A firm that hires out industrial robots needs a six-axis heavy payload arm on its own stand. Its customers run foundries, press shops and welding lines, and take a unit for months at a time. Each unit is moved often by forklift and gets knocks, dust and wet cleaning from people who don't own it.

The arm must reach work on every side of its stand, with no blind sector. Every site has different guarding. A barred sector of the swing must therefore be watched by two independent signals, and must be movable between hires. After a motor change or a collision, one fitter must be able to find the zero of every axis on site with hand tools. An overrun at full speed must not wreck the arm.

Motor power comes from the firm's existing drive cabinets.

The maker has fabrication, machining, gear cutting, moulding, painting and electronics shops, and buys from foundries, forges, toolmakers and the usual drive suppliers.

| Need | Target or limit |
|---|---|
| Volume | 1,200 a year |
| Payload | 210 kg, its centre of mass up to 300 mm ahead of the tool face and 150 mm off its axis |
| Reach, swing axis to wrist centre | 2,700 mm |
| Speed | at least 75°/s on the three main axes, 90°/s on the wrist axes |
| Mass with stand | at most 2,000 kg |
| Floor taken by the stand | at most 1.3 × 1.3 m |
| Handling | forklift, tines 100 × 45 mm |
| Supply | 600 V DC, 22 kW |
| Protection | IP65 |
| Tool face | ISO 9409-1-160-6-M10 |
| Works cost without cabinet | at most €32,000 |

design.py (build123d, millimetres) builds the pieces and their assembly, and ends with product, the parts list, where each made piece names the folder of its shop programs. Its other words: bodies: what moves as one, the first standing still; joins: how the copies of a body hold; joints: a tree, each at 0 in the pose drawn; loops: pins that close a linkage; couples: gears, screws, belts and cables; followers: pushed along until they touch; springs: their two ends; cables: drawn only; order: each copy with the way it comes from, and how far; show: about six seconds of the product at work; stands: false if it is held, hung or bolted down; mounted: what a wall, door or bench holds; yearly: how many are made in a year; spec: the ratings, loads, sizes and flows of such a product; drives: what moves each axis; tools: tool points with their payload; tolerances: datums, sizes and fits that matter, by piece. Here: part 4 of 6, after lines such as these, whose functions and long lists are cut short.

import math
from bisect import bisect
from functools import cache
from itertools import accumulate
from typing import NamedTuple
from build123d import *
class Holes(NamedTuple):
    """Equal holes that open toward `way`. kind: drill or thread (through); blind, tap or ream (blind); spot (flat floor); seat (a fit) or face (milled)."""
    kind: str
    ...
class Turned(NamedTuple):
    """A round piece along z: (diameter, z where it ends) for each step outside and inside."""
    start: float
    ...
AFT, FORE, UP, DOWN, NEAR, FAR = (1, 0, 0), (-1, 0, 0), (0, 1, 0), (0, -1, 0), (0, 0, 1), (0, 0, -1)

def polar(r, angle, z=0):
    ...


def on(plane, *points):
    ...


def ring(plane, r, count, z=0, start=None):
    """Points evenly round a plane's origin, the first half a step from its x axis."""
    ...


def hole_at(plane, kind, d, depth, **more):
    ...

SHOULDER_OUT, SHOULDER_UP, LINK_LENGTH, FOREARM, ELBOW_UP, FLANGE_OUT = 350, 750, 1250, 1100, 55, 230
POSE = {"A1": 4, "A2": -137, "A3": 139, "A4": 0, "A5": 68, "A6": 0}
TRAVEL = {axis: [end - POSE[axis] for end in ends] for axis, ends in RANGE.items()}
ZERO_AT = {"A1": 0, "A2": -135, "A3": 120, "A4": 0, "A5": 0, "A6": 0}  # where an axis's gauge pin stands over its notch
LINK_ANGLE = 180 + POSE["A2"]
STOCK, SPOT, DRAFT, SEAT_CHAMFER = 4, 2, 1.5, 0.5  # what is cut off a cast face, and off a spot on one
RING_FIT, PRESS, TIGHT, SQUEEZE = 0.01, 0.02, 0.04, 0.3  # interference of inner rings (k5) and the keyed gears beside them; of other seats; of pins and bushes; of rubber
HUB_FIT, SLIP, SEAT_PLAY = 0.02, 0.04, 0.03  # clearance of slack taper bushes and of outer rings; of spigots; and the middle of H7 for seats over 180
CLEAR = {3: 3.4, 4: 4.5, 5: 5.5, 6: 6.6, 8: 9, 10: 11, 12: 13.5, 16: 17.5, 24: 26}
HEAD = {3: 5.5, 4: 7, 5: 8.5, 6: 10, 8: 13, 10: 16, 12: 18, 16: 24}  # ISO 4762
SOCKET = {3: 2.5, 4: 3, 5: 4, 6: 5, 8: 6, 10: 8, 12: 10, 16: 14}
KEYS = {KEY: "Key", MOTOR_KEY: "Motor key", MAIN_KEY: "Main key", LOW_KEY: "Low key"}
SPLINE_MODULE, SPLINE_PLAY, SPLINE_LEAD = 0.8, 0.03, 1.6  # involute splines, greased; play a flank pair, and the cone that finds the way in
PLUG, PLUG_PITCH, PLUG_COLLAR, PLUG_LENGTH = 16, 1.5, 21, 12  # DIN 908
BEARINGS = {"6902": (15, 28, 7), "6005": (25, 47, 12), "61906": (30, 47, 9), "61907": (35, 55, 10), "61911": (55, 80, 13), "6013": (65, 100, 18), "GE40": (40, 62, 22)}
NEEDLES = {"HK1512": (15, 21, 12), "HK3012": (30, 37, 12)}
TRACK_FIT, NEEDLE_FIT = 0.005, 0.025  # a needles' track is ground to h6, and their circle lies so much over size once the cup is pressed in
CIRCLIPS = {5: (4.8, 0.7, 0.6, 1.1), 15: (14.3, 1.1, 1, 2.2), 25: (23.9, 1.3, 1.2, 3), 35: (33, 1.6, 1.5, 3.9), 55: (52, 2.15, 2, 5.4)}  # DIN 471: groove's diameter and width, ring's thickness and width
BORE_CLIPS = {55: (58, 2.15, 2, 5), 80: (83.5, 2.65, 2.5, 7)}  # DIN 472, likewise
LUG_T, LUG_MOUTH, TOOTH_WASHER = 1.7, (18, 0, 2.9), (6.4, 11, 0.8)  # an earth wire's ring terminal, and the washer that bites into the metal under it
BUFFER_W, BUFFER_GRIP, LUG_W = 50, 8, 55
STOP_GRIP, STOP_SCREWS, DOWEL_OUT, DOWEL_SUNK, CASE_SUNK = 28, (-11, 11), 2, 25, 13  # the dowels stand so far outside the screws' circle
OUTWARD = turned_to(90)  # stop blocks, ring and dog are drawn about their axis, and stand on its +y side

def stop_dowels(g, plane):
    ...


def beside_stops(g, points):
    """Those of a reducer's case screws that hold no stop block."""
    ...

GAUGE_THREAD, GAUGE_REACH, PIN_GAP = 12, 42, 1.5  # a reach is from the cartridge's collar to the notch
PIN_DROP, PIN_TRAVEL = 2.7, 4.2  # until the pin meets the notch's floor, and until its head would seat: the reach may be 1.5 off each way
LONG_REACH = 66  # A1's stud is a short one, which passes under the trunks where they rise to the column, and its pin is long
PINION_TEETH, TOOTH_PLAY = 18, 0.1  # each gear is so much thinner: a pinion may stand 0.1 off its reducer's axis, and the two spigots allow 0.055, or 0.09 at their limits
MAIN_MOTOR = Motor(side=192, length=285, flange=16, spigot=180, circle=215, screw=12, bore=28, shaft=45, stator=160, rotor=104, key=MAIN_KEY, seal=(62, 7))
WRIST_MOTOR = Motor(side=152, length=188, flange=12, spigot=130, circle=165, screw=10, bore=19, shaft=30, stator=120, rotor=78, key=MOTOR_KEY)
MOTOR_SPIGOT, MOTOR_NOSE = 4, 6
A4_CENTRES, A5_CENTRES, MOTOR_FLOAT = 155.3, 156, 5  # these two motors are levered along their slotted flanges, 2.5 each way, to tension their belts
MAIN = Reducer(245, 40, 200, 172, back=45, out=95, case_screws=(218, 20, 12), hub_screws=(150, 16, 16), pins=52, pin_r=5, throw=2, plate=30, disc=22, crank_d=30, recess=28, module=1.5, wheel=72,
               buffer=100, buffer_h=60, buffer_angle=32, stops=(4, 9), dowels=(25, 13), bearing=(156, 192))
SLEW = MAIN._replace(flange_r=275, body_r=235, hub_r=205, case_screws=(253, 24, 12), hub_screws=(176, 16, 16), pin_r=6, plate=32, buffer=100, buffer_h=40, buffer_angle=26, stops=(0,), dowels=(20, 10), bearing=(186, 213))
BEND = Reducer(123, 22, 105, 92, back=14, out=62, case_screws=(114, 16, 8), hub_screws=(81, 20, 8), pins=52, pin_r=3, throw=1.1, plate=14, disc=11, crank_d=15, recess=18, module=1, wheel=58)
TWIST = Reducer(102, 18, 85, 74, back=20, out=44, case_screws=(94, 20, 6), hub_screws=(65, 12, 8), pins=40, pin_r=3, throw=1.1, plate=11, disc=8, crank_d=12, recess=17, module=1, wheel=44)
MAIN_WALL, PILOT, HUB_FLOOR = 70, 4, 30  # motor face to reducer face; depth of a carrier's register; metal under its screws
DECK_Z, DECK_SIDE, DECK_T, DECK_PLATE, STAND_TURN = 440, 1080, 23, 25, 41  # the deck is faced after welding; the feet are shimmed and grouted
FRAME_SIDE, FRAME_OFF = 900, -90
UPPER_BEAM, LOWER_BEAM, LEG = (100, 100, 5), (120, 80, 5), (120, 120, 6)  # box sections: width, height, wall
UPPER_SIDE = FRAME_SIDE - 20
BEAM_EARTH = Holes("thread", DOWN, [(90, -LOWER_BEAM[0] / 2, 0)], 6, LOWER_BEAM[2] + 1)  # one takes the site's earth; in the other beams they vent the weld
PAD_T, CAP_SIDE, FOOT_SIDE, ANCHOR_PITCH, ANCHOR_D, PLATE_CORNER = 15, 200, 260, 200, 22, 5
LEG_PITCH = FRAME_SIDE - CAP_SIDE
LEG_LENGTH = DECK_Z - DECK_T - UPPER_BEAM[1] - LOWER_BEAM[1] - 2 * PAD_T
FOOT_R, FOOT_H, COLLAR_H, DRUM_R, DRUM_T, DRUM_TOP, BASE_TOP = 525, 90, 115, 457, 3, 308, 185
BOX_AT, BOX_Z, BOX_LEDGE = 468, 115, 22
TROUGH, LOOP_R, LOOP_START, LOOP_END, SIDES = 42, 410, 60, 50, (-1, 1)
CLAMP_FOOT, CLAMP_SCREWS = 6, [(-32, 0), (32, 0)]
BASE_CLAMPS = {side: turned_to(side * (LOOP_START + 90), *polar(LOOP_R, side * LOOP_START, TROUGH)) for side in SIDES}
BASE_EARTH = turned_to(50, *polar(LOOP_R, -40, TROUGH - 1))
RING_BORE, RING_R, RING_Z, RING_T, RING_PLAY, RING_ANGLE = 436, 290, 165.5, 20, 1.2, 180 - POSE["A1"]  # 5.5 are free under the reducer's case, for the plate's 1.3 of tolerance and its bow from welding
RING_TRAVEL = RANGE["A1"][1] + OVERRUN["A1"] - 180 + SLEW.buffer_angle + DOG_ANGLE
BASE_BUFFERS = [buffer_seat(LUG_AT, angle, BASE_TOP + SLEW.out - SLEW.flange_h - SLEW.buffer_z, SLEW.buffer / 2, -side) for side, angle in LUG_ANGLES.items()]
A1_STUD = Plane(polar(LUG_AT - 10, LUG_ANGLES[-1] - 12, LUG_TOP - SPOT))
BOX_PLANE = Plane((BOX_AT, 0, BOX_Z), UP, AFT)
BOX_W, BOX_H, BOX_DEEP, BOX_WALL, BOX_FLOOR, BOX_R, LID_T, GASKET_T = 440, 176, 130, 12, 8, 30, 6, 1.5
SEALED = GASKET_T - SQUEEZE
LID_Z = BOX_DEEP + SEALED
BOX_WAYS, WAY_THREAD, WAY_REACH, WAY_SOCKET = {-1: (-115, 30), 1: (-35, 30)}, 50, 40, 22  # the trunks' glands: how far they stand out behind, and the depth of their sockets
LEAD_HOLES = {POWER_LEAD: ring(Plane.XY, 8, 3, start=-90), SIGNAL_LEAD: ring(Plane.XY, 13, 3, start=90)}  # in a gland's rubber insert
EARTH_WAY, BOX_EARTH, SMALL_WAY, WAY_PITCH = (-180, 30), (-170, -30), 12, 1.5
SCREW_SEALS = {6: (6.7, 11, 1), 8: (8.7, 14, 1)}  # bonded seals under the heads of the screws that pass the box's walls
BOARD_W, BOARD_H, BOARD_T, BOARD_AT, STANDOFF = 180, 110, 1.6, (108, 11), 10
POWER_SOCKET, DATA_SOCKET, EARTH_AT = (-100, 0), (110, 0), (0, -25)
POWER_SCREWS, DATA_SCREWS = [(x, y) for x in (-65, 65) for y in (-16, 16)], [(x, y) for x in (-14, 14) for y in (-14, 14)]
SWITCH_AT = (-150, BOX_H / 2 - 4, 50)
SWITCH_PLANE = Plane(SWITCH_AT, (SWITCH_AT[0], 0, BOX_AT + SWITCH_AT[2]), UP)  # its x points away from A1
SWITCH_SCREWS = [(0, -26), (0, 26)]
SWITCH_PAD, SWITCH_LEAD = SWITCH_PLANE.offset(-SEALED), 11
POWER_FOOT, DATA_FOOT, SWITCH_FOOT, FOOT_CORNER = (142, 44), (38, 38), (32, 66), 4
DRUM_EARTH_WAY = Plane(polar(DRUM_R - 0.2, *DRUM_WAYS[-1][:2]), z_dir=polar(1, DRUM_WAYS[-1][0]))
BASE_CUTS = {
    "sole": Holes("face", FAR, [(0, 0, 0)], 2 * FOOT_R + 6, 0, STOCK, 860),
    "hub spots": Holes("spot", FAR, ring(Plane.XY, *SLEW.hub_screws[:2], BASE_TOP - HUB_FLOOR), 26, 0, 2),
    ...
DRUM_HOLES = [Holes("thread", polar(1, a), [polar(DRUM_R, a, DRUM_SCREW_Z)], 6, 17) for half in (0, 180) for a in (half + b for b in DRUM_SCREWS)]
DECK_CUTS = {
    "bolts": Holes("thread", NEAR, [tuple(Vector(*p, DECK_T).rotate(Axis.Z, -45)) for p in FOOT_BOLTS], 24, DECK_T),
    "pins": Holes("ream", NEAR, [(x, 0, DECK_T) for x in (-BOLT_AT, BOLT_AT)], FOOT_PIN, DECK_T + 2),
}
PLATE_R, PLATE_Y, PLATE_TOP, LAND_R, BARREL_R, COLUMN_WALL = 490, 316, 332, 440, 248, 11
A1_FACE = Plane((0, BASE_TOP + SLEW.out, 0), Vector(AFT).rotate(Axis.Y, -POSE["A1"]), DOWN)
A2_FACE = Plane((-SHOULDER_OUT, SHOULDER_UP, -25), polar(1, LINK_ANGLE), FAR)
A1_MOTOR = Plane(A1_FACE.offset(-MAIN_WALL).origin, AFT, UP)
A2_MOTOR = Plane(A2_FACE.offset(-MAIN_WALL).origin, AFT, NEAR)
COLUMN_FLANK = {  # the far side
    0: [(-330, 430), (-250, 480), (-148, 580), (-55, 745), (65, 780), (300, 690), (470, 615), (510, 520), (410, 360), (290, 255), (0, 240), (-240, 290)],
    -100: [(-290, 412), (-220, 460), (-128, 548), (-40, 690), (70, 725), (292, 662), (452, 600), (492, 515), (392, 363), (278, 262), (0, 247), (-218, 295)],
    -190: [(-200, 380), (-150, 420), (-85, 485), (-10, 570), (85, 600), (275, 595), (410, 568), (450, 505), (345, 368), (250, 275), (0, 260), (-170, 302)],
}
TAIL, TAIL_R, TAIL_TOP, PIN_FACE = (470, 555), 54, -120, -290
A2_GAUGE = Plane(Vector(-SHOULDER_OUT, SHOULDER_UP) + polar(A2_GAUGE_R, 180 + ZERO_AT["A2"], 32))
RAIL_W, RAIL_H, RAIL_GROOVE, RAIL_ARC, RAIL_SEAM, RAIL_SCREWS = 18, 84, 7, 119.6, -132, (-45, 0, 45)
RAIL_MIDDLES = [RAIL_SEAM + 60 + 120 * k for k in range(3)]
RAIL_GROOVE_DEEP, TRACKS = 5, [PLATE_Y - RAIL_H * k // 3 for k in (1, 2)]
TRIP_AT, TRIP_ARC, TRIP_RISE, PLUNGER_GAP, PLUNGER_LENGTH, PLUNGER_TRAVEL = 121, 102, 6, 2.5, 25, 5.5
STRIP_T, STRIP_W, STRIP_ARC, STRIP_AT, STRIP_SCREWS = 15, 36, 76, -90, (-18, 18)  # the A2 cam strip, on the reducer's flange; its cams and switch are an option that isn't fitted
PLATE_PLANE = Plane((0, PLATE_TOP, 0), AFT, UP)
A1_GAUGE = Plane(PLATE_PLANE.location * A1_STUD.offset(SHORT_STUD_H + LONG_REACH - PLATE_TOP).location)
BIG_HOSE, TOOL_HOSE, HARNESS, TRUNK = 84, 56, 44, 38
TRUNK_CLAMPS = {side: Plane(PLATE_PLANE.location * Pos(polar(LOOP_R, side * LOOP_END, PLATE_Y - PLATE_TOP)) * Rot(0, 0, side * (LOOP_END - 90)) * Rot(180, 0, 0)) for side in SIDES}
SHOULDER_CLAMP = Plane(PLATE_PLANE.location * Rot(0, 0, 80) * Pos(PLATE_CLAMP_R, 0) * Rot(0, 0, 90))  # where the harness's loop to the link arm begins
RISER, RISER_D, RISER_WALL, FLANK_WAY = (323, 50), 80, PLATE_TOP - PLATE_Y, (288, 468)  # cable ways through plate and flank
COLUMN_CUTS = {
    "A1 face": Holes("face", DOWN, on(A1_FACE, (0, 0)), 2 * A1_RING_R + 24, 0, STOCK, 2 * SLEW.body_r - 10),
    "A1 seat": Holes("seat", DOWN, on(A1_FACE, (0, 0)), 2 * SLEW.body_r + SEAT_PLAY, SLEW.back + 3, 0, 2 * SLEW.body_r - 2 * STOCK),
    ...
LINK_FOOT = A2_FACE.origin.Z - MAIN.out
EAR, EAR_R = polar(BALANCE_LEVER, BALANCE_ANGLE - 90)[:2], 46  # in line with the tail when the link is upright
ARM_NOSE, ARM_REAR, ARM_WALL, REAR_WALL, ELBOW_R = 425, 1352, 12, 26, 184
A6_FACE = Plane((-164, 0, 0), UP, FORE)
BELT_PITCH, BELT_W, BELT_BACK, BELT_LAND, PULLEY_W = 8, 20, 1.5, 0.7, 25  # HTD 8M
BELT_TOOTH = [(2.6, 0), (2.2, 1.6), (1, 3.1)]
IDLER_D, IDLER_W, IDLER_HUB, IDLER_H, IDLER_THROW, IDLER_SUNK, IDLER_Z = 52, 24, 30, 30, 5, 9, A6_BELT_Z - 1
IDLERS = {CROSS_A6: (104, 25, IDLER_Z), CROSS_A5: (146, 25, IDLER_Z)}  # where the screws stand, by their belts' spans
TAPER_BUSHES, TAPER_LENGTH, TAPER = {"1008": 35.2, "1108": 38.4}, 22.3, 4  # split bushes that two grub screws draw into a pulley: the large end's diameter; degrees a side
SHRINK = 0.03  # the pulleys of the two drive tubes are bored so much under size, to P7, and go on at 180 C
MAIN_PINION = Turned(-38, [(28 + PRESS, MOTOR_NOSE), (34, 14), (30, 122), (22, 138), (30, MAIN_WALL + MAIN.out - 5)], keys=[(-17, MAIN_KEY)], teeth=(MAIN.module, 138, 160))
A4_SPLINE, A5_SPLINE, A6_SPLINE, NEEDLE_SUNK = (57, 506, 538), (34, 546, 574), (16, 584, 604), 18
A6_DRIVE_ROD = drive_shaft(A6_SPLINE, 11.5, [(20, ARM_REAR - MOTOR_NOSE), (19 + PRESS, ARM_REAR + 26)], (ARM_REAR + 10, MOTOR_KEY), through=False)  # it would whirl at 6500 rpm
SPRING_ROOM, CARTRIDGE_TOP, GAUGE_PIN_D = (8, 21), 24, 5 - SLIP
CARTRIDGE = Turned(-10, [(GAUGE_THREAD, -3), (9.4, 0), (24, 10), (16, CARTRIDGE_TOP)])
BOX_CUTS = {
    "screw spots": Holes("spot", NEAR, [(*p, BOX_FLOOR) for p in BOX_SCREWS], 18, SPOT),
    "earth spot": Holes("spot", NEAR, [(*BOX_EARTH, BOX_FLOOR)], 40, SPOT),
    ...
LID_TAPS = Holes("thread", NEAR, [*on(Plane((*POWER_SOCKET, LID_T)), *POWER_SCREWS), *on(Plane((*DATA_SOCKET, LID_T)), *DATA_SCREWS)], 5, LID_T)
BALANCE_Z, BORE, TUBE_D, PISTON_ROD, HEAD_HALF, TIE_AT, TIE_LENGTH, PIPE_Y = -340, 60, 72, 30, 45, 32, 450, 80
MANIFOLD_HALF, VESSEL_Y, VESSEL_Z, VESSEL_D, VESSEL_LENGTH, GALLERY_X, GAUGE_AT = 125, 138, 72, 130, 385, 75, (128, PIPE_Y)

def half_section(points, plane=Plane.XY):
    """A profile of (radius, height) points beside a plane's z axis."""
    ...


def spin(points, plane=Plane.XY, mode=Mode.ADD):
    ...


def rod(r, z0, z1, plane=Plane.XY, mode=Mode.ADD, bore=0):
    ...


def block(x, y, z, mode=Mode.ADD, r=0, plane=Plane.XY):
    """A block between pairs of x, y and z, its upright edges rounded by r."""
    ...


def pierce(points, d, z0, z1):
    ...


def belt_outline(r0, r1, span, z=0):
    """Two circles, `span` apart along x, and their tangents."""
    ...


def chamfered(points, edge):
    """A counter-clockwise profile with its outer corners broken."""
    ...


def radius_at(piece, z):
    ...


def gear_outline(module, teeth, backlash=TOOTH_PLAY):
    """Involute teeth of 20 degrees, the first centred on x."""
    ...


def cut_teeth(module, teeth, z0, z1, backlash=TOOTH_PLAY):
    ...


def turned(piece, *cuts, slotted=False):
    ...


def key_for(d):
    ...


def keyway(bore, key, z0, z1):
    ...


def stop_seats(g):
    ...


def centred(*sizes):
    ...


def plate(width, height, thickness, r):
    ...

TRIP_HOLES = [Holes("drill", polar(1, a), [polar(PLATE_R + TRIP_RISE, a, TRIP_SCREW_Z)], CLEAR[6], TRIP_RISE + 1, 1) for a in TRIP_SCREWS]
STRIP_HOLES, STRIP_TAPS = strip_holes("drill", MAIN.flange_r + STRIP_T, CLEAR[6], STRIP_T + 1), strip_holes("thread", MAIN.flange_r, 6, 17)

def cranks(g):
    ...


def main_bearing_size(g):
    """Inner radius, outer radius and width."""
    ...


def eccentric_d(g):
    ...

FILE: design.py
def reducer_crank(g):
    with BuildPart() as crank:
        if g.wheel:
            rod(g.crank_d / 2, -g.back, g.out - 5)
            extrude(Pos(0, 0, g.out - g.recess + 2) * Rot(0, 0, 180 / g.wheel) * gear_outline(g.module, g.wheel), g.recess - 8, dir=NEAR)
        else:
            teeth, neck, end = A4_SPLINE[0], ARM_NOSE - A4_SPLINE[1], ARM_NOSE - A4_SPLINE[2]
            r, tip = (g.crank_d - SLIP) / 2, SPLINE_MODULE * (teeth + 2) / 2
            spin([(0, end), (tip - SPLINE_LEAD, end), (tip, end + SPLINE_LEAD), (tip, neck), (r, neck + 4), (r, g.out - 17), (0, g.out - 17)])
            cut_teeth(SPLINE_MODULE, teeth, end, neck, SPLINE_PLAY)
        for z, side in zip(g.discs_at, (1, -1)):
            rod(eccentric_d(g) / 2, z - 0.8 * (side > 0), z + g.disc + 0.8 * (side < 0), Plane((side * g.throw, 0, 0)))
        if not g.wheel:
            rod(17, end, g.out, mode=Mode.SUBTRACT)
            rod(NEEDLES["HK3012"][1] / 2, end, end + NEEDLE_SUNK, mode=Mode.SUBTRACT)
    return crank.part


# ================================================================ bought units: motors
def motor_zones(m):
    """Where the front bearing, windings, rear bearing, brake and resolver begin and end."""
    end = m.length
    return {"front": (4, 18), "windings": (24, end - 82), "rear": (end - 76, end - 62), "brake": (end - 58, end - 28), "resolver": (end - 24, end - 6)}


def motor_plugs(m):
    """The mouths of the power and resolver plugs, which face the flange."""
    return [(m.side / 2 + 24, y, m.length - back - 52) for y, back in ((-20, 58), (20, 34))]


def motor_housing(m):
    zones, half, notch = motor_zones(m), m.side / 2, m.circle / 2 / math.sqrt(2) - HEAD[m.screw] / 2 - 3
    with BuildPart() as housing:
        with BuildSketch() as square:
            Rectangle(m.side, m.side)
            chamfer(square.vertices(), 9)
        extrude(amount=m.length - 22)
        with BuildSketch(Plane.XY.offset(m.flange)):  # flutes down the corners, for the screws
            with GridLocations(2 * notch + 60, 2 * notch + 60, 2, 2):
                RectangleRounded(60, 60, 10)
        extrude(amount=m.length, mode=Mode.SUBTRACT)
        with BuildSketch(Plane.XY.offset(m.length - 22)):  # end cap
            RegularPolygon(half - 12, 8, major_radius=False, rotation=22.5)
        extrude(amount=22, taper=8)
        rod(42, m.length, m.length + 3)
        rod(18, m.length, m.length + 16)
        for r, count, z in ((half - 26, 4, m.length), (31, 2, m.length + 3)):  # the heads of the end cap's and the resolver cover's screws
            for p in ring(Plane.XY, r, count, z):
                rod(4.5, 0, 3, Plane(p))
                rod(2, 1, 3, Plane(p), Mode.SUBTRACT)
        for z in (zones["windings"][0] + 6, zones["rear"][0]):  # the seams of the two bearing shields
            with BuildSketch(Plane.XY.offset(z)):
                Rectangle(m.side + 2, m.side + 2)
                Rectangle(m.side - 2, m.side - 2, mode=Mode.SUBTRACT)
            extrude(amount=1.5, mode=Mode.SUBTRACT)
        rod(m.spigot / 2 - SLIP / 2, -MOTOR_SPIGOT, 0)
        for x, y, z in motor_plugs(m):  # angled sockets
            block((half - 1, x + 14), (y - 14, y + 14), (z + 36, z + 62), r=4)
        rod(m.shaft / 2 + 0.5, -MOTOR_SPIGOT, m.length - 3, mode=Mode.SUBTRACT)
        rod(m.stator / 2, zones["windings"][0] - 4, zones["windings"][1] + 4, mode=Mode.SUBTRACT)
        for zone, r in (("front", m.shaft / 2 + 14), ("rear", m.shaft / 2 + 14), ("brake", m.stator / 2 - 8), ("resolver", m.shaft / 2 + 16)):
            rod(r, *zones[zone], mode=Mode.SUBTRACT)
        if m.seal:
            rod(m.seal[0] / 2, -MOTOR_SPIGOT, m.seal[1] - MOTOR_SPIGOT, mode=Mode.SUBTRACT)
        with BuildSketch():
            with Locations(*ring(Plane.XY, m.circle / 2, 4)):
                SlotCenterToCenter(MOTOR_FLOAT - 1, CLEAR[m.screw], 90) if m is WRIST_MOTOR else Circle(CLEAR[m.screw] / 2)
        extrude(amount=m.flange, mode=Mode.SUBTRACT)
    return housing.part


def motor_plug():
    with BuildPart() as plug:
        spin([(7, 0), (9, 0), (11, 8), (11, 20), (13, 20), (13, 36), (0, 36), (0, 12), (7, 12)])
    return plug.part


def motor_ring(m, zone, r, bore):
    z0, z1 = motor_zones(m)[zone]
    with BuildPart() as part:
        rod(r, z0, z1, bore=bore)
    return part.part


def motor_stator(m):
    z0, z1 = motor_zones(m)["windings"]
    with BuildPart() as stator:
        rod(m.stator / 2, z0 + 12, z1 - 12, bore=m.rotor / 2 + 1)
        rod(m.stator / 2 - 6, z0, z1, bore=m.rotor / 2 + 4)  # end windings
    return stator.part


def motor_bearing(m):
    return motor_ring(m, "front", m.shaft / 2 + 14, m.shaft / 2 + 0.02)


def motor_brake(m):
    return motor_ring(m, "brake", m.stator / 2 - 8, m.shaft / 2 + 0.5)


def motor_resolver(m):
    return motor_ring(m, "resolver", m.shaft / 2 + 16, m.shaft / 2 + 0.5)


def motor_rotor(m):
    zones = motor_zones(m)
    with BuildPart() as rotor:
        rod(m.shaft / 2, -MOTOR_NOSE, m.length - 5)
        rod(m.shaft / 2 + 0.4, zones["front"][1] + 0.1, zones["rear"][0] - 0.1)
        rod(m.rotor / 2, zones["windings"][0] + 12, zones["windings"][1] - 12)
        rod(m.bore / 2, -MOTOR_NOSE, 42, mode=Mode.SUBTRACT)
        keyway(m.bore, m.key, -MOTOR_NOSE, 40)
    return rotor.part


# ================================================================ bought parts
def hexagon(across, z0, z1, mode=Mode.ADD):
    with BuildSketch(Plane.XY.offset(z0)) as outline:
        RegularPolygon(across / 2, 6, major_radius=False)
    extrude(outline.sketch, z1 - z0, mode=mode)


def cap_screw(d, length):
    with BuildPart() as screw:
        spin([(0, -length), (d / 2 - 0.6, -length), (d / 2, 0.6 - length), (d / 2, 0), (HEAD[d] / 2, 0), (HEAD[d] / 2, 0.9 * d), (0.44 * HEAD[d], d), (0, d)])
        hexagon(SOCKET[d], 0.45 * d, d, Mode.SUBTRACT)
    return screw.part


def make_foot_bolt():
    with BuildPart() as bolt:
        rod(12, -50, 0)
        hexagon(36, 0, 15)
    return bolt.part


def grub(d, length):
    """A headless screw or taper plug."""
    with BuildPart() as screw:
        spin([(0, -length), (d / 2 - 1, -length), (d / 2, 1 - length), (d / 2, 0), (0, 0)])
        hexagon(d / 2, -0.4 * length, 0, Mode.SUBTRACT)
    return screw.part


def washer(bore, outside, width):
    with BuildPart() as part:
        rod(outside / 2, 0, width, bore=bore / 2)
    return part.part


def make_back_up_ring():
    with BuildPart() as part:
        revolve(half_section([(5.8, 0), (7, 0), (7, 1), (5.8, 1)]), Axis.Z, 356)
    return part.part


def bore_clip(d):
    groove, _, thickness, width = BORE_CLIPS[d]
    r = groove / 2
    with BuildPart() as clip:
        with BuildSketch():
            Circle(r)
            with Locations((0, -0.2 * width)):
                Circle(r - 0.8 * width, mode=Mode.SUBTRACT)
            with Locations(*[polar(r - 0.75 * width, -90 + side * 16) for side in (-1, 1)]):
                Circle(0.55 * width)
                Circle(0.2 * width, mode=Mode.SUBTRACT)
            Rectangle(0.3 * r, d, align=(Align.CENTER, Align.MAX), mode=Mode.SUBTRACT)
        extrude(amount=thickness)
    return clip.part


def circlip(d):
    groove, _, thickness, width = CIRCLIPS[d]
    r = groove / 2
    eyes = [polar(r + 0.75 * width, -90 + side * math.degrees(1.3 * width / r)) for side in (-1, 1)]
    with BuildPart() as clip:
        with BuildSketch():
            with Locations((0, 0.2 * width)):
                Circle(r + 0.8 * width)
            with Locations(*eyes):
                Circle(0.7 * width)
                Circle(0.3 * width, mode=Mode.SUBTRACT)
            Circle(r, mode=Mode.SUBTRACT)
            Rectangle(1.4 * width, d, align=(Align.CENTER, Align.MAX), mode=Mode.SUBTRACT)
        extrude(amount=thickness)
    return clip.part


def grommet(panel, bore, hole):
    """It is pushed in up to its flange, and a bead springs out behind the panel."""
    with BuildPart() as part:
        r = hole / 2 + SQUEEZE
        spin([(bore / 2, -3), (r - 1, -3), (r + 0.7, 0), (r, 0), (r, panel), (r + 3, panel), (r + 3, panel + 3), (bore / 2, panel + 3)])
    return part.part


def make_trunk_gland():
    """The conduit locks into its socket, and its insert seals round each lead's sheath."""
    with BuildPart() as gland:
        rod(WAY_THREAD / 2, -16, 0)
        hexagon(55, 0, 6)
        rod(27, 6, WAY_REACH)
        pierce([(0, 0)], TRUNK + 0.5, WAY_REACH - WAY_SOCKET, WAY_REACH)
        pierce([(0, 0)], WAY_THREAD - 8, -16, 0)
        for d, points in LEAD_HOLES.items():
            pierce(points, d, 0, WAY_REACH)
    return gland.part


def make_earth_gland():
    with BuildPart() as gland:
        spin([(0, -6), (SMALL_WAY / 2, -6), (SMALL_WAY / 2, 16), (4, 19), (0, 19)])
        hexagon(14, 0, 4)
        hexagon(14, 8, 15)
        Hole(2.1)
    return gland.part


def make_vent_plug():
    with BuildPart() as plug:
        rod(5, -8, 0)
        rod(7, 0, 3)
        hexagon(5, -2, 3, Mode.SUBTRACT)
    return plug.part


def hex_plug(d, length, across, head):
    """A plug, breather or bursting disc with a collar and a hexagon head."""
    with BuildPart() as plug:
        rod(d / 2, -length, 0)
        rod(0.62 * across, 0, 3)
        hexagon(across, 3, head)
    return plug.part


def make_earth_lug():
    with BuildPart() as terminal:
        rod(5, 0, LUG_T)
        block((0, 11), (-2.5, 2.5), (0, LUG_T))
        rod(2.75, 10, LUG_MOUTH[0], Plane((0, 0, LUG_MOUTH[2]), UP, AFT))
        rod(2, 12, LUG_MOUTH[0], Plane((0, 0, LUG_MOUTH[2]), UP, AFT), Mode.SUBTRACT)
        Hole(3.2)
    return terminal.part


def make_filling_coupling():
    with BuildPart() as coupling:
        rod(PLUG / 2, -PLUG_LENGTH, 14)
        hexagon(22, 0, 8)
        rod(10, 14, 32)
    return coupling.part


def make_oil_plug():
    with BuildPart() as plug:
        rod(PLUG / 2, -PLUG_LENGTH, 0)
        rod(PLUG_COLLAR / 2, 0, 3)
        hexagon(8, -4.5, 3, Mode.SUBTRACT)
    return plug.part


def sealing_cap(d, length):
    with BuildPart() as cap:
        rod(d / 2 + d / 75, 1 - length, 1)
        rod(d / 2 - length / 3, 1 - 2 * length / 3, 1, mode=Mode.SUBTRACT)
    return cap.part


def make_standoff():
    with BuildPart() as standoff:
        rod(1.5, -6, 0)
        hexagon(5.5, 0, STANDOFF)
        rod(1.5, 2, STANDOFF, mode=Mode.SUBTRACT)
    return standoff.part


def make_tie_rod():
    with BuildPart() as tie:
        rod(5, -TIE_LENGTH, 0)
    return tie.part


def hex_nut(d, across, height):
    with BuildPart() as nut:
        hexagon(across, 0, height)
        Hole(d / 2)
    return nut.part


def dowel(d, length):
    return turned(Turned(0, [(d, length)], edge=d / 10))


def parallel_key(key):
    with BuildPart() as part:
        with BuildSketch(Plane((0, 0, 0), NEAR, AFT)):
            SlotOverall(key[2], key[0])
        extrude(amount=key[1])
    return part.part


def o_ring(bore, cord):
    with BuildPart() as part:
        Torus((bore + cord) / 2, cord / 2)
    return part.part


def make_piston_seal():
    with BuildPart() as seal:
        rod(BORE / 2 + SQUEEZE, 0, 7, bore=BORE / 2 - 5 - SQUEEZE)
        rod(BORE / 2 - 1.5, 0, 3.5, mode=Mode.SUBTRACT, bore=BORE / 2 - 3.5)
    return seal.part


def broken_ring(bore, r, z0, z1):
    spin(chamfered([(bore, z0), (r, z0), (r, z1), (bore, z1)], 0.3))


def bearing_ring(name, inner):
    bore, outside, width = BEARINGS[name]
    race, proud = bore / 2 + 0.16 * (outside - bore), 3 * (name == "GE40")
    with BuildPart() as part:
        if inner:
            broken_ring(bore / 2, race, -proud, width + proud)
            rod(race, width / 4 - 0.02, 3 * width / 4 + 0.02, mode=Mode.SUBTRACT, bore=race - 1)
        else:
            broken_ring(outside / 2 - 0.16 * (outside - bore), outside / 2, 0, width)
            rod(outside / 2, 0.5, width - 0.5, bore=race + 0.2)  # seals
            rod(outside / 2, width / 4, 3 * width / 4, bore=race - 0.98)  # the row of balls
    return part.part


def needle_bearing(bore, outside, width):
    with BuildPart() as cup:
        broken_ring((bore + NEEDLE_FIT) / 2, (outside + PRESS) / 2, 0, width)
    return cup.part


def pitch_r(teeth):
    return teeth * BELT_PITCH / 2 / math.pi


def taper_cone(size, length, mode=Mode.ADD):
    """A taper bush's outside, with the two grub screws that lie half in it and half in the pulley."""
    r, slope = TAPER_BUSHES[size] / 2, math.tan(math.radians(TAPER))
    spin([(0, 0), (r - slope * TAPER_LENGTH, 0), (r + slope * (length - TAPER_LENGTH), length), (0, length)], mode=mode)
    for p in ring(Plane.XY, r - 0.5, 2):
        rod(3, TAPER_LENGTH - 13, length, Plane(p), mode)


def taper_bush(size, bore):
    """It is drawn as tightened on its shaft, its small end against a shoulder or circlip."""
    with BuildPart() as bush:
        taper_cone(size, TAPER_LENGTH)
        Hole((bore - HUB_FIT) / 2)
        keyway(bore, key_for(bore), 0, TAPER_LENGTH)
        block((-TAPER_BUSHES[size], 0), *centred(1.5), (0, TAPER_LENGTH), Mode.SUBTRACT)
        with BuildSketch(Plane.XY.offset(TAPER_LENGTH)):
            with PolarLocations(TAPER_BUSHES[size] / 2 - 0.5, 2, 90):
                RegularPolygon(1.5, 6, major_radius=False)
        extrude(amount=-4, mode=Mode.SUBTRACT)
    return bush.part


def pulley(teeth, bore, flanges):
    r, groove = pitch_r(teeth) - BELT_LAND, [(0.5, 3), (-1.7, 2.6), (-3.4, 1.3)]
    with BuildPart() as part:
        with BuildSketch():
            Circle(r)
            with PolarLocations(r, teeth):
                Polygon(*groove, *[(x, -y) for x, y in groove[::-1]], align=None, mode=Mode.SUBTRACT)
        extrude(amount=PULLEY_W)
        for z in (end * (PULLEY_W - 1.5) for end in flanges):
            rod(r + 3.5, z, z + 1.5)
        if bore in TAPER_BUSHES:
            taper_cone(bore, PULLEY_W, Mode.SUBTRACT)
        else:
            Hole((bore - SHRINK) / 2)
            keyway(bore, key_for(bore), 0, PULLEY_W)
    return part.part


def idler_centre(span, angle):
    return Vector(*IDLERS[span][:2]) + polar(IDLER_THROW, angle)


def idled_loop(r, span, angle, out=0):
    """A line round two equal pulleys, `out` from the pitch line, which the idler bends inward when its hub is turned to an angle."""
    centre, ends, back = idler_centre(span, angle), (Vector(0, 0), Vector(span, 0)), IDLER_D / 2 + BELT_BACK
    ways = [(centre - end).normalized().rotate(Axis.Z, side * math.degrees(math.acos((r + back) / (centre - end).length))) for end, side in zip(ends, (1, -1))]
    leave, meet, low = [end + way * (r + out) for end, way in zip(ends, ways)], [centre - way * (back - out) for way in ways], [end - Vector(0, r + out) for end in ends]
    return Wire([Edge.make_three_point_arc(leave[0], (-r - out, 0), low[0]), Edge.make_line(*low), Edge.make_three_point_arc(low[1], (span + r + out, 0), leave[1]),
                 Edge.make_line(leave[1], meet[1]), Edge.make_three_point_arc(meet[1], centre - Vector(0, back - out), meet[0]), Edge.make_line(meet[0], leave[0])])


def idler_angle(first, _, span, teeth):
    """How far an idler's hub is turned when its belt is tight."""
    return min(range(-60, 61), key=lambda angle: abs(idled_loop(pitch_r(first), span, angle).length - teeth * BELT_PITCH))

def make_idler_hub():
    with BuildPart() as hub:
        rod(IDLER_HUB / 2, 0, IDLER_H)
        rod(IDLER_HUB / 2 + 2, 7.5, IDLER_W - 4.5)
        pierce([(-IDLER_THROW, 0)], CLEAR[8], 0, IDLER_H)
        pierce([(-IDLER_THROW, 0)], HEAD[8] + 1, IDLER_H - IDLER_SUNK, IDLER_H)
        with BuildSketch(Plane((IDLER_HUB / 2 - 7, 0, IDLER_H))):
            RegularPolygon(SOCKET[8] / 2, 6, major_radius=False)
        extrude(amount=-IDLER_SUNK, mode=Mode.SUBTRACT)
    return hub.part


def make_idler_roller():
    with BuildPart() as roller:
        broken_ring(IDLER_HUB / 2 + 0.2, IDLER_D / 2, 1.5, IDLER_W + 1.5)
        rod(IDLER_HUB / 2 + 2.02, 7.48, IDLER_W - 4.48, mode=Mode.SUBTRACT)
    return roller.part


def toothed_belt(first, second, span, teeth, idled=False):
    """A belt round pulleys of so many teeth at the origin and at x = span."""
    def loop(out):
        if idled:
            return idled_loop(pitch_r(first), span, idler_angle(first, second, span, teeth), out)
        return belt_outline(pitch_r(first) + out, pitch_r(second) + out, span).outer_wire()

    line = loop(0)
    start, inside = line.param_at_point((-pitch_r(first), 0, 0)), []
    inward = math.copysign(1, line.tangent_at(start).Y)
    for k in range(teeth):
        for along, depth in (*((-u, h) for u, h in BELT_TOOTH), *BELT_TOOTH[::-1]):
            s = (start + k / teeth + along / line.length) % 1
            p, across = line.position_at(s), line.tangent_at(s).cross(Vector(NEAR))
            inside.append(p + across * inward * (BELT_LAND + depth))
    with BuildPart() as belt:
        extrude(Pos(0, 0, (PULLEY_W - BELT_W) / 2) * Face(loop(BELT_BACK), [Wire.make_polygon(inside)]), BELT_W, dir=NEAR)
    return belt.part


def clamp_height(d):
    return CLAMP_FOOT + 10 + d / 2


def hose_clamp(d):
    centre = Plane((0, 0, clamp_height(d)), UP, AFT)
    with BuildPart() as clamp:
        plate(78, 26, CLAMP_FOOT, 8)
        block((-18, 18), (-12, 12), (0, clamp_height(d)))
        rod(d / 2 + 8, -20, 20, centre)
        block((-14, 14), (-8, 8), (clamp_height(d), clamp_height(d) + d / 2 + 16))
        rod(d / 2 + 0.5, -20, 20, centre, Mode.SUBTRACT)
        pierce(CLAMP_SCREWS, CLEAR[6], 0, CLAMP_FOOT)
    return clamp.part


def buffer(size, screw, grip, at=((0, 0),)):
    with BuildPart() as part:
        plate(*size, 3)
        pierce(at, CLEAR[screw], 0, grip)
        pierce(at, HEAD[screw] + 1, grip, size[2])
    return part.part


def make_accumulator():
    with BuildPart() as vessel:
        rod(VESSEL_D / 2, 6, VESSEL_LENGTH - 18)
        fillet(vessel.edges().filter_by(GeomType.CIRCLE), 30)
        hexagon(46, 0, 7)
        rod(12, -18, 0)
        rod(14, VESSEL_LENGTH - 19, VESSEL_LENGTH)  # cap of the gas valve
        spin([(0, -18), (5, -18), (5, 14), (40, 14), (VESSEL_D / 2 - 7, 32), (VESSEL_D / 2 - 7, VESSEL_LENGTH - 44), (40, VESSEL_LENGTH - 26), (0, VESSEL_LENGTH - 26)], mode=Mode.SUBTRACT)
    return vessel.part


def make_pressure_gauge():
    with BuildPart() as gauge:
        rod(PLUG / 2, -PLUG_LENGTH, 0)
        hexagon(22, 0, 8)
        spin([(0, 8), (31.5, 8), (31.5, 34), (27, 34), (27, 30), (0, 30)])
    return gauge.part


def make_power_socket():
    with BuildPart() as socket:
        plate(*POWER_FOOT, 8, FOOT_CORNER)
        block((-56, 56), (-20, 20), (8, 28), r=4)
        block((-49, 49), (-15, 15), (-20, 0), r=4)
        block((-52, 52), (-16, 16), (14, 28), Mode.SUBTRACT, 3)
        pierce([(x, y) for x in range(-40, 41, 16) for y in (-9, 0, 9)], 4, 2, 14)
        pierce(POWER_SCREWS, CLEAR[5], 0, 8)
    return socket.part


def make_data_socket():
    with BuildPart() as socket:
        plate(*DATA_FOOT, 8, FOOT_CORNER)
        rod(11.5, -16, 28)
        rod(9, 14, 28, mode=Mode.SUBTRACT)
        pierce(DATA_SCREWS, CLEAR[5], 0, 8)
    return socket.part


def plunger_plane(track):
    to_rail = math.hypot(SWITCH_AT[0], BOX_AT + SWITCH_AT[2]) - PLATE_R
    return Plane((PLUNGER_GAP + PLUNGER_LENGTH - to_rail, 0, track - BOX_Z - SWITCH_AT[1]), UP, FORE)


def make_range_switch():
    with BuildPart() as switch:
        plate(*SWITCH_FOOT, 10, FOOT_CORNER)
        block((-30, 22), (-18, 18), (0, 118), r=4)
        for z in TRACKS:
            rod(6.1, -PLUNGER_TRAVEL, 3, plunger_plane(z), Mode.SUBTRACT)
            rod(4.03, 3, PLUNGER_LENGTH, plunger_plane(z), Mode.SUBTRACT)
        rod(10, 21, 80, Plane((0, 0, 56), UP, AFT))
        pierce(SWITCH_SCREWS, CLEAR[5], 0, 10)
    return switch.part


def make_range_switch_plunger():
    with BuildPart() as plunger:
        spin([(0, 0), (6, 0), (6, 3), (4, 3), (4, PLUNGER_LENGTH - 3), (1, PLUNGER_LENGTH), (0, PLUNGER_LENGTH)])
    return plunger.part


# ================================================================ where each link stands
STAND = Rot(0, 0, STAND_TURN)
BASE = Pos(0, 0, DECK_Z) * Rot(0, 0, -POSE["A1"])
COLUMN = Pos(0, 0, DECK_Z) * Rot(90, 0, 0)
LINK = COLUMN * Pos(-SHOULDER_OUT, SHOULDER_UP) * Rot(0, 0, LINK_ANGLE)
ARM = LINK * Pos(LINK_LENGTH, 0) * Rot(0, 0, POSE["A3"] - 180) * Pos(-FOREARM, -ELBOW_UP)
SWING = ARM * Rot(0, 0, POSE["A5"])
FLANGE = SWING * A6_FACE.location * Pos(0, 0, TWIST.out)
PULL = Vector(*TAIL) - (COLUMN.inverse() * LINK * Pos(*EAR)).position
CYLINDER = COLUMN * Pos(*TAIL, BALANCE_Z) * Rot(0, 0, math.degrees(math.atan2(PULL.Y, PULL.X)))
EYE = CYLINDER * Pos(-PULL.length, 0)
FRAMES = {"base": BASE, "column": COLUMN, "link arm": LINK, "arm": ARM, "wrist": ARM, "swing": SWING, "flange": FLANGE, "cylinder": CYLINDER}

# ================================================================ fitting it together
PLACES, BODIES, JOINS, JOINTS, COUPLES, FOLLOWERS, DRIVES, SPRINGS, EARTHS = {}, {"base": []}, [], [], [], [], [], [], {}


def point(frame, *p):
    return [round(v, 4) for v in (frame * Pos(*p)).position]


def way(frame, *v):
    return [round(c, 6) for c in (frame * Pos(*v)).position - frame.position]


def up(z):
    return Pos(0, 0, z)


def fit(piece, body, *places):
    """Adds copies of a piece to a body, and gives their names."""
    known = PLACES.setdefault(piece, [])
    names = [f"{piece}-{len(known) + k + 1}" for k in range(len(places))]
    known += places
    BODIES.setdefault(body, []).extend(names)
    return names


def put(names, frame, side=NEAR, travel=60):
    return {"put": list(names), "from": way(frame, *side), "travel": travel}


def built(name, steps, frame, side=NEAR, travel=60):
    """A group that is built aside and then put on."""
    return [{"group": name, "steps": steps}, put(["@" + name], frame, side, travel)]


def join(kind, first, *others):
    JOINS.extend([first[0], name, kind] for other in others for name in other)


def hinge(name, parent, body, frame, **more):
    JOINTS.append({"name": name, "type": "hinge", "on": parent, "moves": body, "at": point(frame, 0, 0, 0), "axis": way(frame, *NEAR), **more})


def screw_in(piece, body, holes, grip=0, travel=30, frame=None):
    """Parts that go into holes, bearing `grip` over their mouths; a negative grip puts them in from the other end."""
    frame, side = frame or FRAMES[body], Vector(holes.way) * math.copysign(1, grip)
    return put(fit(piece, body, *[frame * Plane(Vector(p) + side * abs(grip), z_dir=side).location for p in holes.at]), frame, side, travel)


def bolt(body, holes, length, grip, frame=None):
    """Screws are of class 12.9, and go in with thread lock, which also seals those that reach oil."""
    return screw_in(f"Screw M{holes.d}x{length}", body, holes, grip, length + 2, frame)


def singly(step):
    return [{**step, "put": [name]} for name in step["put"]]


def ring_bolts(body, frame, pattern, z, length, grip):
    r, count, thread = pattern
    return bolt(body, Holes("tap", NEAR, ring(Plane.XY, r, count, z), thread, 0), length, grip, frame)


def bearing(name, frame, inner_body, outer_body):
    return fit(f"Bearing {name} inner ring", inner_body, frame) + fit(f"Bearing {name} outer ring", outer_body, frame)


def key_in(shaft, size, k, body, frame):
    z, key = size.keys[k]
    name = fit(KEYS[key], body, frame * Pos(radius_at(size, z) - key[3], 0, z))
    join("press", shaft, name)  # tapped into a P9 seat, drawn size on size
    return put(name, frame, AFT, 6)


def reducer(axis, name, g, frame, housing, output, sense):
    """A reducer between two bodies. `sense` is how its carrier turns in its case, about its own z, for one turn of the axis."""
    # A1 to A3 run in oil, and the wrist is filled with fluid grease; flange sealant, which isn't drawn, closes the faces of reducers, motors and covers
    _, _, width = main_bearing_size(g)
    case, carrier = fit(f"{name} case", housing, frame), fit(f"{name} carrier", output, frame)
    parts = case + carrier + fit(f"{name} main bearing", housing, frame * up(g.discs_at[0] - 2 - width), frame * up(g.discs_at[2] + 1))
    parts += fit(f"{name} seal", housing, frame * up(g.out - PILOT - 3) * Rot(180, 0, 0))
    parts += fit(f"{name} seal holder", housing, frame) if g is BEND else []
    shafts, discs, cages = [], [], []
    for k, at in enumerate(cranks(g), 1):
        shafts += fit(f"{name} crank", f"{axis} crank {k}", frame * Pos(*at))
        hinge(f"{axis} crank {k}", output if g.wheel else housing, f"{axis} crank {k}", frame * Pos(*at))
    for k, side in enumerate((1, -1), 1):
        centre = frame * Pos(side * g.throw, 0, g.discs_at[k - 1])
        discs += fit(f"{name} disc", f"{axis} disc {k}", centre * Rot(0, 0, 90 - 90 * side))
        cages.append(fit(f"{name} needle cage", f"{axis} disc {k}", *[centre * Pos(*at) for at in cranks(g)]))
        hinge(f"{axis} disc {k}", f"{axis} crank 1", f"{axis} disc {k}", centre * Pos(*cranks(g)[0]))

    def couple(follows, drive, ratio, *between):
        COUPLES.append({"follows": f"{axis} {follows}", "drive": f"{axis} {drive}".strip(), "ratio": ratio, "between": list(between), "unit": True})

    turns = g.pins if g.wheel else g.pins - 1  # of a crank
    if output == next(joint["moves"] for joint in JOINTS if joint["name"] == axis):
        couple("crank 1", "", -sense * turns, shafts[0], *carrier)
        couple("disc 1", "crank 1", -g.pins / turns, cages[0][0], shafts[0])
    else:
        couple("disc 1", "", sense * g.pins, discs[0], *case)
        couple("crank 1", "disc 1", -1, shafts[0], cages[0][0])
    couple("disc 2", "crank 1", -g.pins / turns, cages[1][0], shafts[0])
    if g.wheel:
        couple("crank 2", "disc 1", -1, shafts[1], cages[0][1])
    return parts + discs + cages[0] + cages[1] + shafts


# Rated and peak torque at the joint (N m), and speed (degrees a second), at which the motors turn 2930 to 3070 rpm.
# Weight and payload put up to 11 kN m on A2. The counterbalance, charged to 150 bar with the link arm level, leaves 4.9 kN m at most to its drive.
RATINGS = {"A1": (6300, 14000, 86), "A2": (6300, 16000, 84), "A3": (5500, 11000, 84), "A4": (1400, 2200, 100), "A5": (1300, 2200, 110), "A6": (750, 1300, 184)}


def motor(axis, frame, housing, body, shaft_name, size, turn=0):
    """A motor with a keyed shaft pressed into its rotor: the steps, the shaft and its place."""
    name, m = ("Main motor", MAIN_MOTOR) if axis in ("A1", "A2", "A3") else ("Wrist motor", WRIST_MOTOR)
    zones, turning = motor_zones(m), frame * Rot(0, 0, turn)
    fixed = [copy for part in ("housing", "stator", "brake", "resolver") for copy in fit(f"{name} {part}", housing, frame)]
    fixed += fit(f"{name} bearing", housing, frame, frame * up(zones["rear"][0] - zones["front"][0]))
    fixed += fit(f"{name} plug", housing, *[frame * Pos(p) for p in motor_plugs(m)])
    fixed += fit(f"{name} seal", housing, frame * up(m.seal[1] - MOTOR_SPIGOT) * Rot(180, 0, 0)) if m.seal else []
    rotor = fit(f"{name} rotor", body, turning)
    place = turning * (up(-ARM_REAR) if size is A6_DRIVE_ROD else Rot(180, 0, 0))
    shaft = fit(shaft_name, body, place)
    join("press", rotor, shaft)  # it goes in chilled, so that no force passes the motor's bearings
    DRIVES.append({"joint": axis, "by": [fixed[1], *rotor], **dict(zip(("rated", "peak", "speed"), RATINGS[axis])), "brake": True, **({"with": "A4"} if axis in ("A5", "A6") else {})})
    return [{"put": shaft}, key_in(shaft, size, 0, body, place), put(fixed + rotor, frame)], shaft, place


def main_drive(axis, housing, plane, face, g, pinion, size, holes, grip, gearbox):
    frame = FRAMES[housing] * plane.location
    toward = plane.to_local_coords(plane.origin + face.x_dir)
    steps, shaft, place = motor(axis, frame, housing, f"{axis} rotor", pinion, size, math.degrees(math.atan2(toward.Y, toward.X)))
    hinge(f"{axis} rotor", housing, f"{axis} rotor", place)
    COUPLES.append({"follows": f"{axis} rotor", "drive": f"{axis} crank 1", "ratio": -g.wheel / PINION_TEETH - 1 / g.pins, "between": [*shaft, gearbox[-2]], "planet": True})
    return [*built(f"{axis} motor", steps, frame, NEAR, 700), bolt(housing, holes, 35, grip)]


def clip_on(d, body, frame, side=NEAR):
    return put(fit(f"Circlip {d}", body, frame), frame, side, 45)


def buffer_on(piece, body, seat, screw=6, length=20, grip=BUFFER_GRIP, at=((0, 0),)):
    return [put(fit(piece, body, seat), seat, NEAR, 10), bolt(body, Holes("tap", NEAR, at, screw, 0), length, grip, seat)]


def case_bolts(body, frame, g, holes, case, name, length):
    """A large reducer's screws, and its stop blocks with their dowels and buffers."""
    steps, grip = [], g.flange_h + STOP_GRIP
    for side, (k, angle) in enumerate(zip(g.stops, g.stop_angles)):
        seat = frame * up(g.flange_h) * Rot(0, 0, angle - 90)
        dowels = fit("Main stop dowel" if g is MAIN else "Stop dowel", body, *[seat * Pos(p) * up(-DOWEL_SUNK) for p in stop_dowels(g, OUTWARD)])
        join("press", case, dowels)  # m6 in a reamed hole, drawn size on size
        steps += [put(dowels, frame, NEAR, 30), put(fit(f"{name} stop block", body, seat), frame), bolt(body, holes._replace(at=[holes.at[k - 1], holes.at[k]]), grip + 22, grip)]
        for plane in stop_seats(g)[side::len(g.stops)]:
            steps += buffer_on(f"{name} buffer", body, seat * plane.location)
    return [bolt(body, holes._replace(at=beside_stops(g, holes.at)), length, g.flange_h - CASE_SUNK), *steps]


def gauge(axis, body, plane, piece="Gauge pin", reach=GAUGE_REACH):
    """A cartridge with its sprung pin."""
    seat, name = FRAMES[body] * plane.location, f"{axis} gauge pin"
    cartridge, spring, pin = fit("Gauge cartridge", body, seat), fit("Gauge spring", body, seat * up(SPRING_ROOM[0])), fit(piece, name, seat)
    JOINTS.append({"name": name, "type": "slide", "on": body, "moves": name, "at": point(seat, 0, 0, 0), "axis": way(seat, *NEAR), "range": [-PIN_DROP, 0], "after": {axis: ZERO_AT[axis] - POSE[axis]}})
    SPRINGS.append({"copy": spring[0], "from": [body, point(seat, 0, 0, SPRING_ROOM[0])], "to": [name, point(seat, 0, 0, SPRING_ROOM[1])]})
    return built(f"{axis} gauge", [{"put": cartridge}, put(spring, seat), put(pin, seat, NEAR, reach + 28), clip_on(5, name, seat * up(CARTRIDGE.start - CIRCLIPS[5][2]), FAR)], seat, NEAR, reach + 3)


def stud_on(body, plane, piece="Notch stud"):
    seat = FRAMES[body] * plane.location
    return put(fit(piece, body, seat), seat, NEAR, 12)


def terminal(name, body, seat):
    """An earth wire's ring terminal, on a spot that is left bare."""
    EARTHS[name] = seat * up(TOOTH_WASHER[2])
    return [put(fit("Tooth washer", body, seat), seat, NEAR, 15), put(fit("Earth lug", body, EARTHS[name]), seat, NEAR, 15)]


def earth(name, body, seat):
    """An earth terminal under a screw of its own, without thread lock."""
    return [*terminal(name, body, seat), bolt(body, hole_at(Plane.XY, "tap", 6, 0), 10, TOOTH_WASHER[2] + LUG_T, seat)]


def earth_stud(name, seat, wall):
    """An earth terminal in the junction box: its screw comes through the wall from outside, on a bonded seal, and a nut holds the terminal."""
    outside = hole_at(Plane((0, 0, -wall), AFT, FAR), "tap", 6, 0)
    return [screw_in("Earth seal", "base", outside, frame=seat), bolt("base", outside, 20, SCREW_SEALS[6][2], seat),
            *terminal(name, "base", seat), put(fit("Earth nut", "base", EARTHS[name] * up(LUG_T)), seat, NEAR, 15)]


def clamps(piece, body, planes):
    frame = FRAMES[body]
    holes = Holes("tap", tuple(planes[0].z_dir), [p for plane in planes for p in on(plane, *CLAMP_SCREWS)], 6, 0)
    return [*singly(put(fit(piece, body, *[frame * plane.location for plane in planes]), frame, holes.way, 20)), *singly(bolt(body, holes, 16, CLAMP_FOOT))]


def fit_pedestal():
    sides = [STAND * Pos(FRAME_OFF, FRAME_OFF) * Rot(0, 0, 90 * k) for k in range(4)]
    corners = [side * Pos(LEG_PITCH / 2, -LEG_PITCH / 2) for side in sides]
    feet = fit("Foot plate", "base", *corners)
    legs = fit("Pedestal leg", "base", *[c * up(PAD_T + LEG_LENGTH / 2) * Rot(0, 90, 0) for c in corners])
    caps = fit("Leg cap", "base", *[c * up(PAD_T + LEG_LENGTH) for c in corners])
    lower = fit("Lower beam", "base", *[s * Pos(0, (LOWER_BEAM[0] - FRAME_SIDE) / 2, 2 * PAD_T + LEG_LENGTH + LOWER_BEAM[1] / 2) for s in sides])
    upper = fit("Upper beam", "base", *[s * Pos(0, (UPPER_BEAM[0] - UPPER_SIDE) / 2, DECK_Z - DECK_T - UPPER_BEAM[1] / 2) for s in sides])
    top = STAND * up(DECK_Z - DECK_T)
    deck = fit("Pedestal deck", "base", top)
    for k in range(4):  # MIG fillet and butt welds
        stack = [feet[k], legs[k], caps[k], lower[k], upper[k], *deck]
        JOINS.extend([a, b, "weld"] for a, b in [*zip(stack, stack[1:]), (lower[k], lower[k - 1]), (upper[k], upper[k - 1])])
    pins = fit("Locating pin", "base", *[top * Pos(p) * up(-DECK_T) for p in DECK_CUTS["pins"].at])
    join("press", deck, pins)  # m6 in a reamed hole, drawn size on size
    return [{"put": feet}, *[put(names, STAND) for names in (legs, caps, *zip(lower + upper), deck, pins)],
            *earth("pedestal", "base", PLACES["Lower beam"][3] * Plane(BEAM_EARTH.at[0], FAR, DOWN).location)]


def fit_base():
    seat, drum_way = BASE * up(RING_Z) * Rot(0, 0, RING_ANGLE - 90), BASE * DRUM_EARTH_WAY.location
    hoop, dog = fit("Stop ring", "stop ring", seat), fit("Stop dog", "stop ring", seat * up(RING_T))
    join("weld", hoop, dog)  # MIG fillet weld, 8, along the outer face and both flanks; it ends 5 short of the face beside the reducer, which has none
    hinge("trailing stop", "base", "stop ring", seat * up(RING_T / 2), range=[-RING_TRAVEL, RING_TRAVEL])
    FOLLOWERS.append({"joint": "trailing stop", "between": [*dog, "Slewing buffer-1", "Slewing buffer-2"], "pushed": True})
    steps = [{"put": fit("Base", "base", BASE)}, screw_in("Oil plug", "base", BASE_CUTS["drain"]), *(step for plane in BASE_BUFFERS for step in buffer_on("Slewing buffer", "base", BASE * plane.location)),
             *built("stop ring", [{"put": hoop}, put(dog, seat)], BASE), stud_on("base", A1_STUD, "Short notch stud"), *earth("base", "base", BASE * BASE_EARTH.location), *clamps("Trunk clamp", "base", [*BASE_CLAMPS.values()])]
    steps += [put(fit("Rear drum half", "base", BASE), BASE), put(fit("Front drum half", "base", BASE * Rot(0, 0, 180)), BASE), put(fit("Drum grommet", "base", drum_way), drum_way, NEAR, 10)]
    return steps + [bolt("base", holes, 12, DRUM_T) for holes in DRUM_HOLES]


def fit_range_switch(box):
    """Its two plungers, one for each channel, ride up on their cams together."""
    seat = box * SWITCH_PLANE.location
    unit, steps = fit("Range switch", "base", seat), []
    for k, z in enumerate(TRACKS, 1):
        name, axis, place = f"switch plunger {k}", seat * plunger_plane(z).location, up(DECK_Z + z) * Rot(0, 0, TRIP_AT)
        plunger, cam = fit("Range switch plunger", name, axis), fit("Trip cam", "column", place)
        JOINTS.append({"name": name, "type": "slide", "on": "base", "moves": name, "at": point(axis, 0, 0, 0), "axis": way(axis, *NEAR), "range": [-PLUNGER_TRAVEL, 0]})
        FOLLOWERS.append({"joint": name, "between": plunger + cam, "toward": 1})
        unit += plunger
        steps += [put(cam, place, AFT, 20), *(bolt("column", holes._replace(d=5), 16, 0, place) for holes in TRIP_HOLES)]
    return [*steps, put(fit("Switch gasket", "base", box * SWITCH_PAD.location), box, UP, 10), put(unit, box, UP, 10), screw_in("Screw M5x20", "base", BOX_CUTS["switch"], 10 + SEALED, 135, box)]


def fit_junction_box():
    """The board's pillars, whose holes go through the floor, are set in thread sealant."""
    box, floor = BASE * BOX_PLANE.location, BOX_FLOOR - SPOT
    board, lid = box * Pos(*BOARD_AT, BOX_FLOOR + STANDOFF), box * up(LID_Z)
    tub = [{"put": fit("Junction box", "base", box)}, put(fit("Trunk gland", "base", *[box * Pos(*p) * Rot(0, 180, 0) for p in BOX_WAYS.values()]), box, FAR, 20),
           put(fit("Gland nut", "base", *[box * Pos(*p, BOX_FLOOR) for p in BOX_WAYS.values()]), box, NEAR, 15),
           screw_in("Earth gland", "base", BOX_CUTS["earth way"], frame=box), screw_in("Box drain", "base", BOX_CUTS["drain"], frame=box),
           *earth_stud("box", box * Pos(*BOX_EARTH, floor), floor)]
    power, data = lid * Pos(*POWER_SOCKET, LID_T), lid * Pos(*DATA_SOCKET, LID_T)
    panel = [{"put": fit("Box lid", "base", lid)}, put(fit("Power gasket", "base", power) + fit("Data gasket", "base", data), box),
             put(fit("Power socket", "base", power * up(SEALED)) + fit("Data socket", "base", data * up(SEALED)), box),
             bolt("base", LID_TAPS, 16, 8 + SEALED, lid), *earth_stud("lid", lid * Pos(*EARTH_AT) * Rot(0, 180, 0), LID_T)]
    return [*built("junction box", tub, box), screw_in("Box seal", "base", BASE_CUTS["box"], floor), bolt("base", BASE_CUTS["box"], 20, floor + SCREW_SEALS[8][2]),
            screw_in("Standoff", "base", BOX_CUTS["board"], -BOX_FLOOR, frame=box), put(fit("Resolver board", "base", board), box, NEAR, 130), bolt("base", BOX_CUTS["board"], 8, -BOX_FLOOR - STANDOFF - BOARD_T, box),
            *fit_range_switch(box), put(fit("Lid gasket", "base", box * up(BOX_DEEP)), box), *built("box lid", panel, box), bolt("base", BOX_CUTS["lid"], 14, LID_Z + LID_T - BOX_DEEP, box)]


def fit_column():
    """The column with the A1 reducer goes onto the base, and both onto the pedestal; then come the A2 reducer and both motors."""
    a1, a2 = COLUMN * A1_FACE.location, COLUMN * A2_FACE.location
    hinge("A1", "base", "column", BASE * up(BASE_TOP), range=TRAVEL["A1"])
    hinge("A2", "column", "link arm", LINK * up(LINK_FOOT), range=TRAVEL["A2"])
    first, second = reducer("A1", "Slewing reducer", SLEW, a1, "column", "base", 1), reducer("A2", "Main reducer", MAIN, a2, "column", "link arm", -1)
    rails = fit("Cam rail", "column", *[COLUMN * PLATE_PLANE.location * up(PLATE_Y - PLATE_TOP - RAIL_H / 2) * Rot(0, 0, middle) for middle in RAIL_MIDDLES])
    column = [{"put": fit("Column", "column", COLUMN)}, put(first, a1), *case_bolts("column", a1, SLEW, COLUMN_CUTS["A1 case"], first, "Slewing", 45), screw_in("Vent plug", "column", COLUMN_CUTS["A1 filler"], -22),
              put(rails, a1), *singly(bolt("column", COLUMN_CUTS["rails"]._replace(d=6), 30, PLATE_Y - PLATE_TOP))]
    risers = [COLUMN * Plane((RISER[0], PLATE_Y + RISER_WALL, side * RISER[1]), z_dir=DOWN).location for side in SIDES]
    flank = COLUMN * Plane((*FLANK_WAY, min(COLUMN_FLANK) + COLUMN_WALL), z_dir=FAR).location
    column += [*clamps("Trunk clamp", "column", [*TRUNK_CLAMPS.values()]), *clamps("Harness clamp", "column", [SHOULDER_CLAMP]), *gauge("A1", "column", A1_GAUGE, "Long gauge pin", LONG_REACH), *gauge("A2", "column", A2_GAUGE),
               put(fit("Riser grommet", "column", *risers), COLUMN, DOWN, 30), put(fit("Flank grommet", "column", flank), flank, NEAR, 20)]
    base = [*fit_base(), *built("column", column, BASE, NEAR, 200), ring_bolts("base", a1, SLEW.hub_screws, SLEW.out, 55, HUB_FLOOR)]
    steps = [*built("base and column", base, BASE), *singly(screw_in("Foot bolt", "base", BASE_CUTS["bolts"], travel=52))]
    steps += main_drive("A1", "column", A1_MOTOR, A1_FACE, MAIN, "Main pinion", MAIN_PINION, COLUMN_CUTS["A1 motor"], -22 - MAIN_MOTOR.flange, first)
    steps += [put(second, a2, NEAR, 250), *case_bolts("column", a2, MAIN, COLUMN_CUTS["A2 case"], second, "Main", 45)]
    steps += main_drive("A2", "column", A2_MOTOR, A2_FACE, MAIN, "Main pinion", MAIN_PINION, COLUMN_CUTS["A2 motor"], -22 - MAIN_MOTOR.flange, second)
    return steps + [put(fit("Cam strip", "column", a2), a2, polar(1, STRIP_AT), 30), *[bolt("column", holes, 30, STRIP_T, a2) for holes in STRIP_TAPS]]
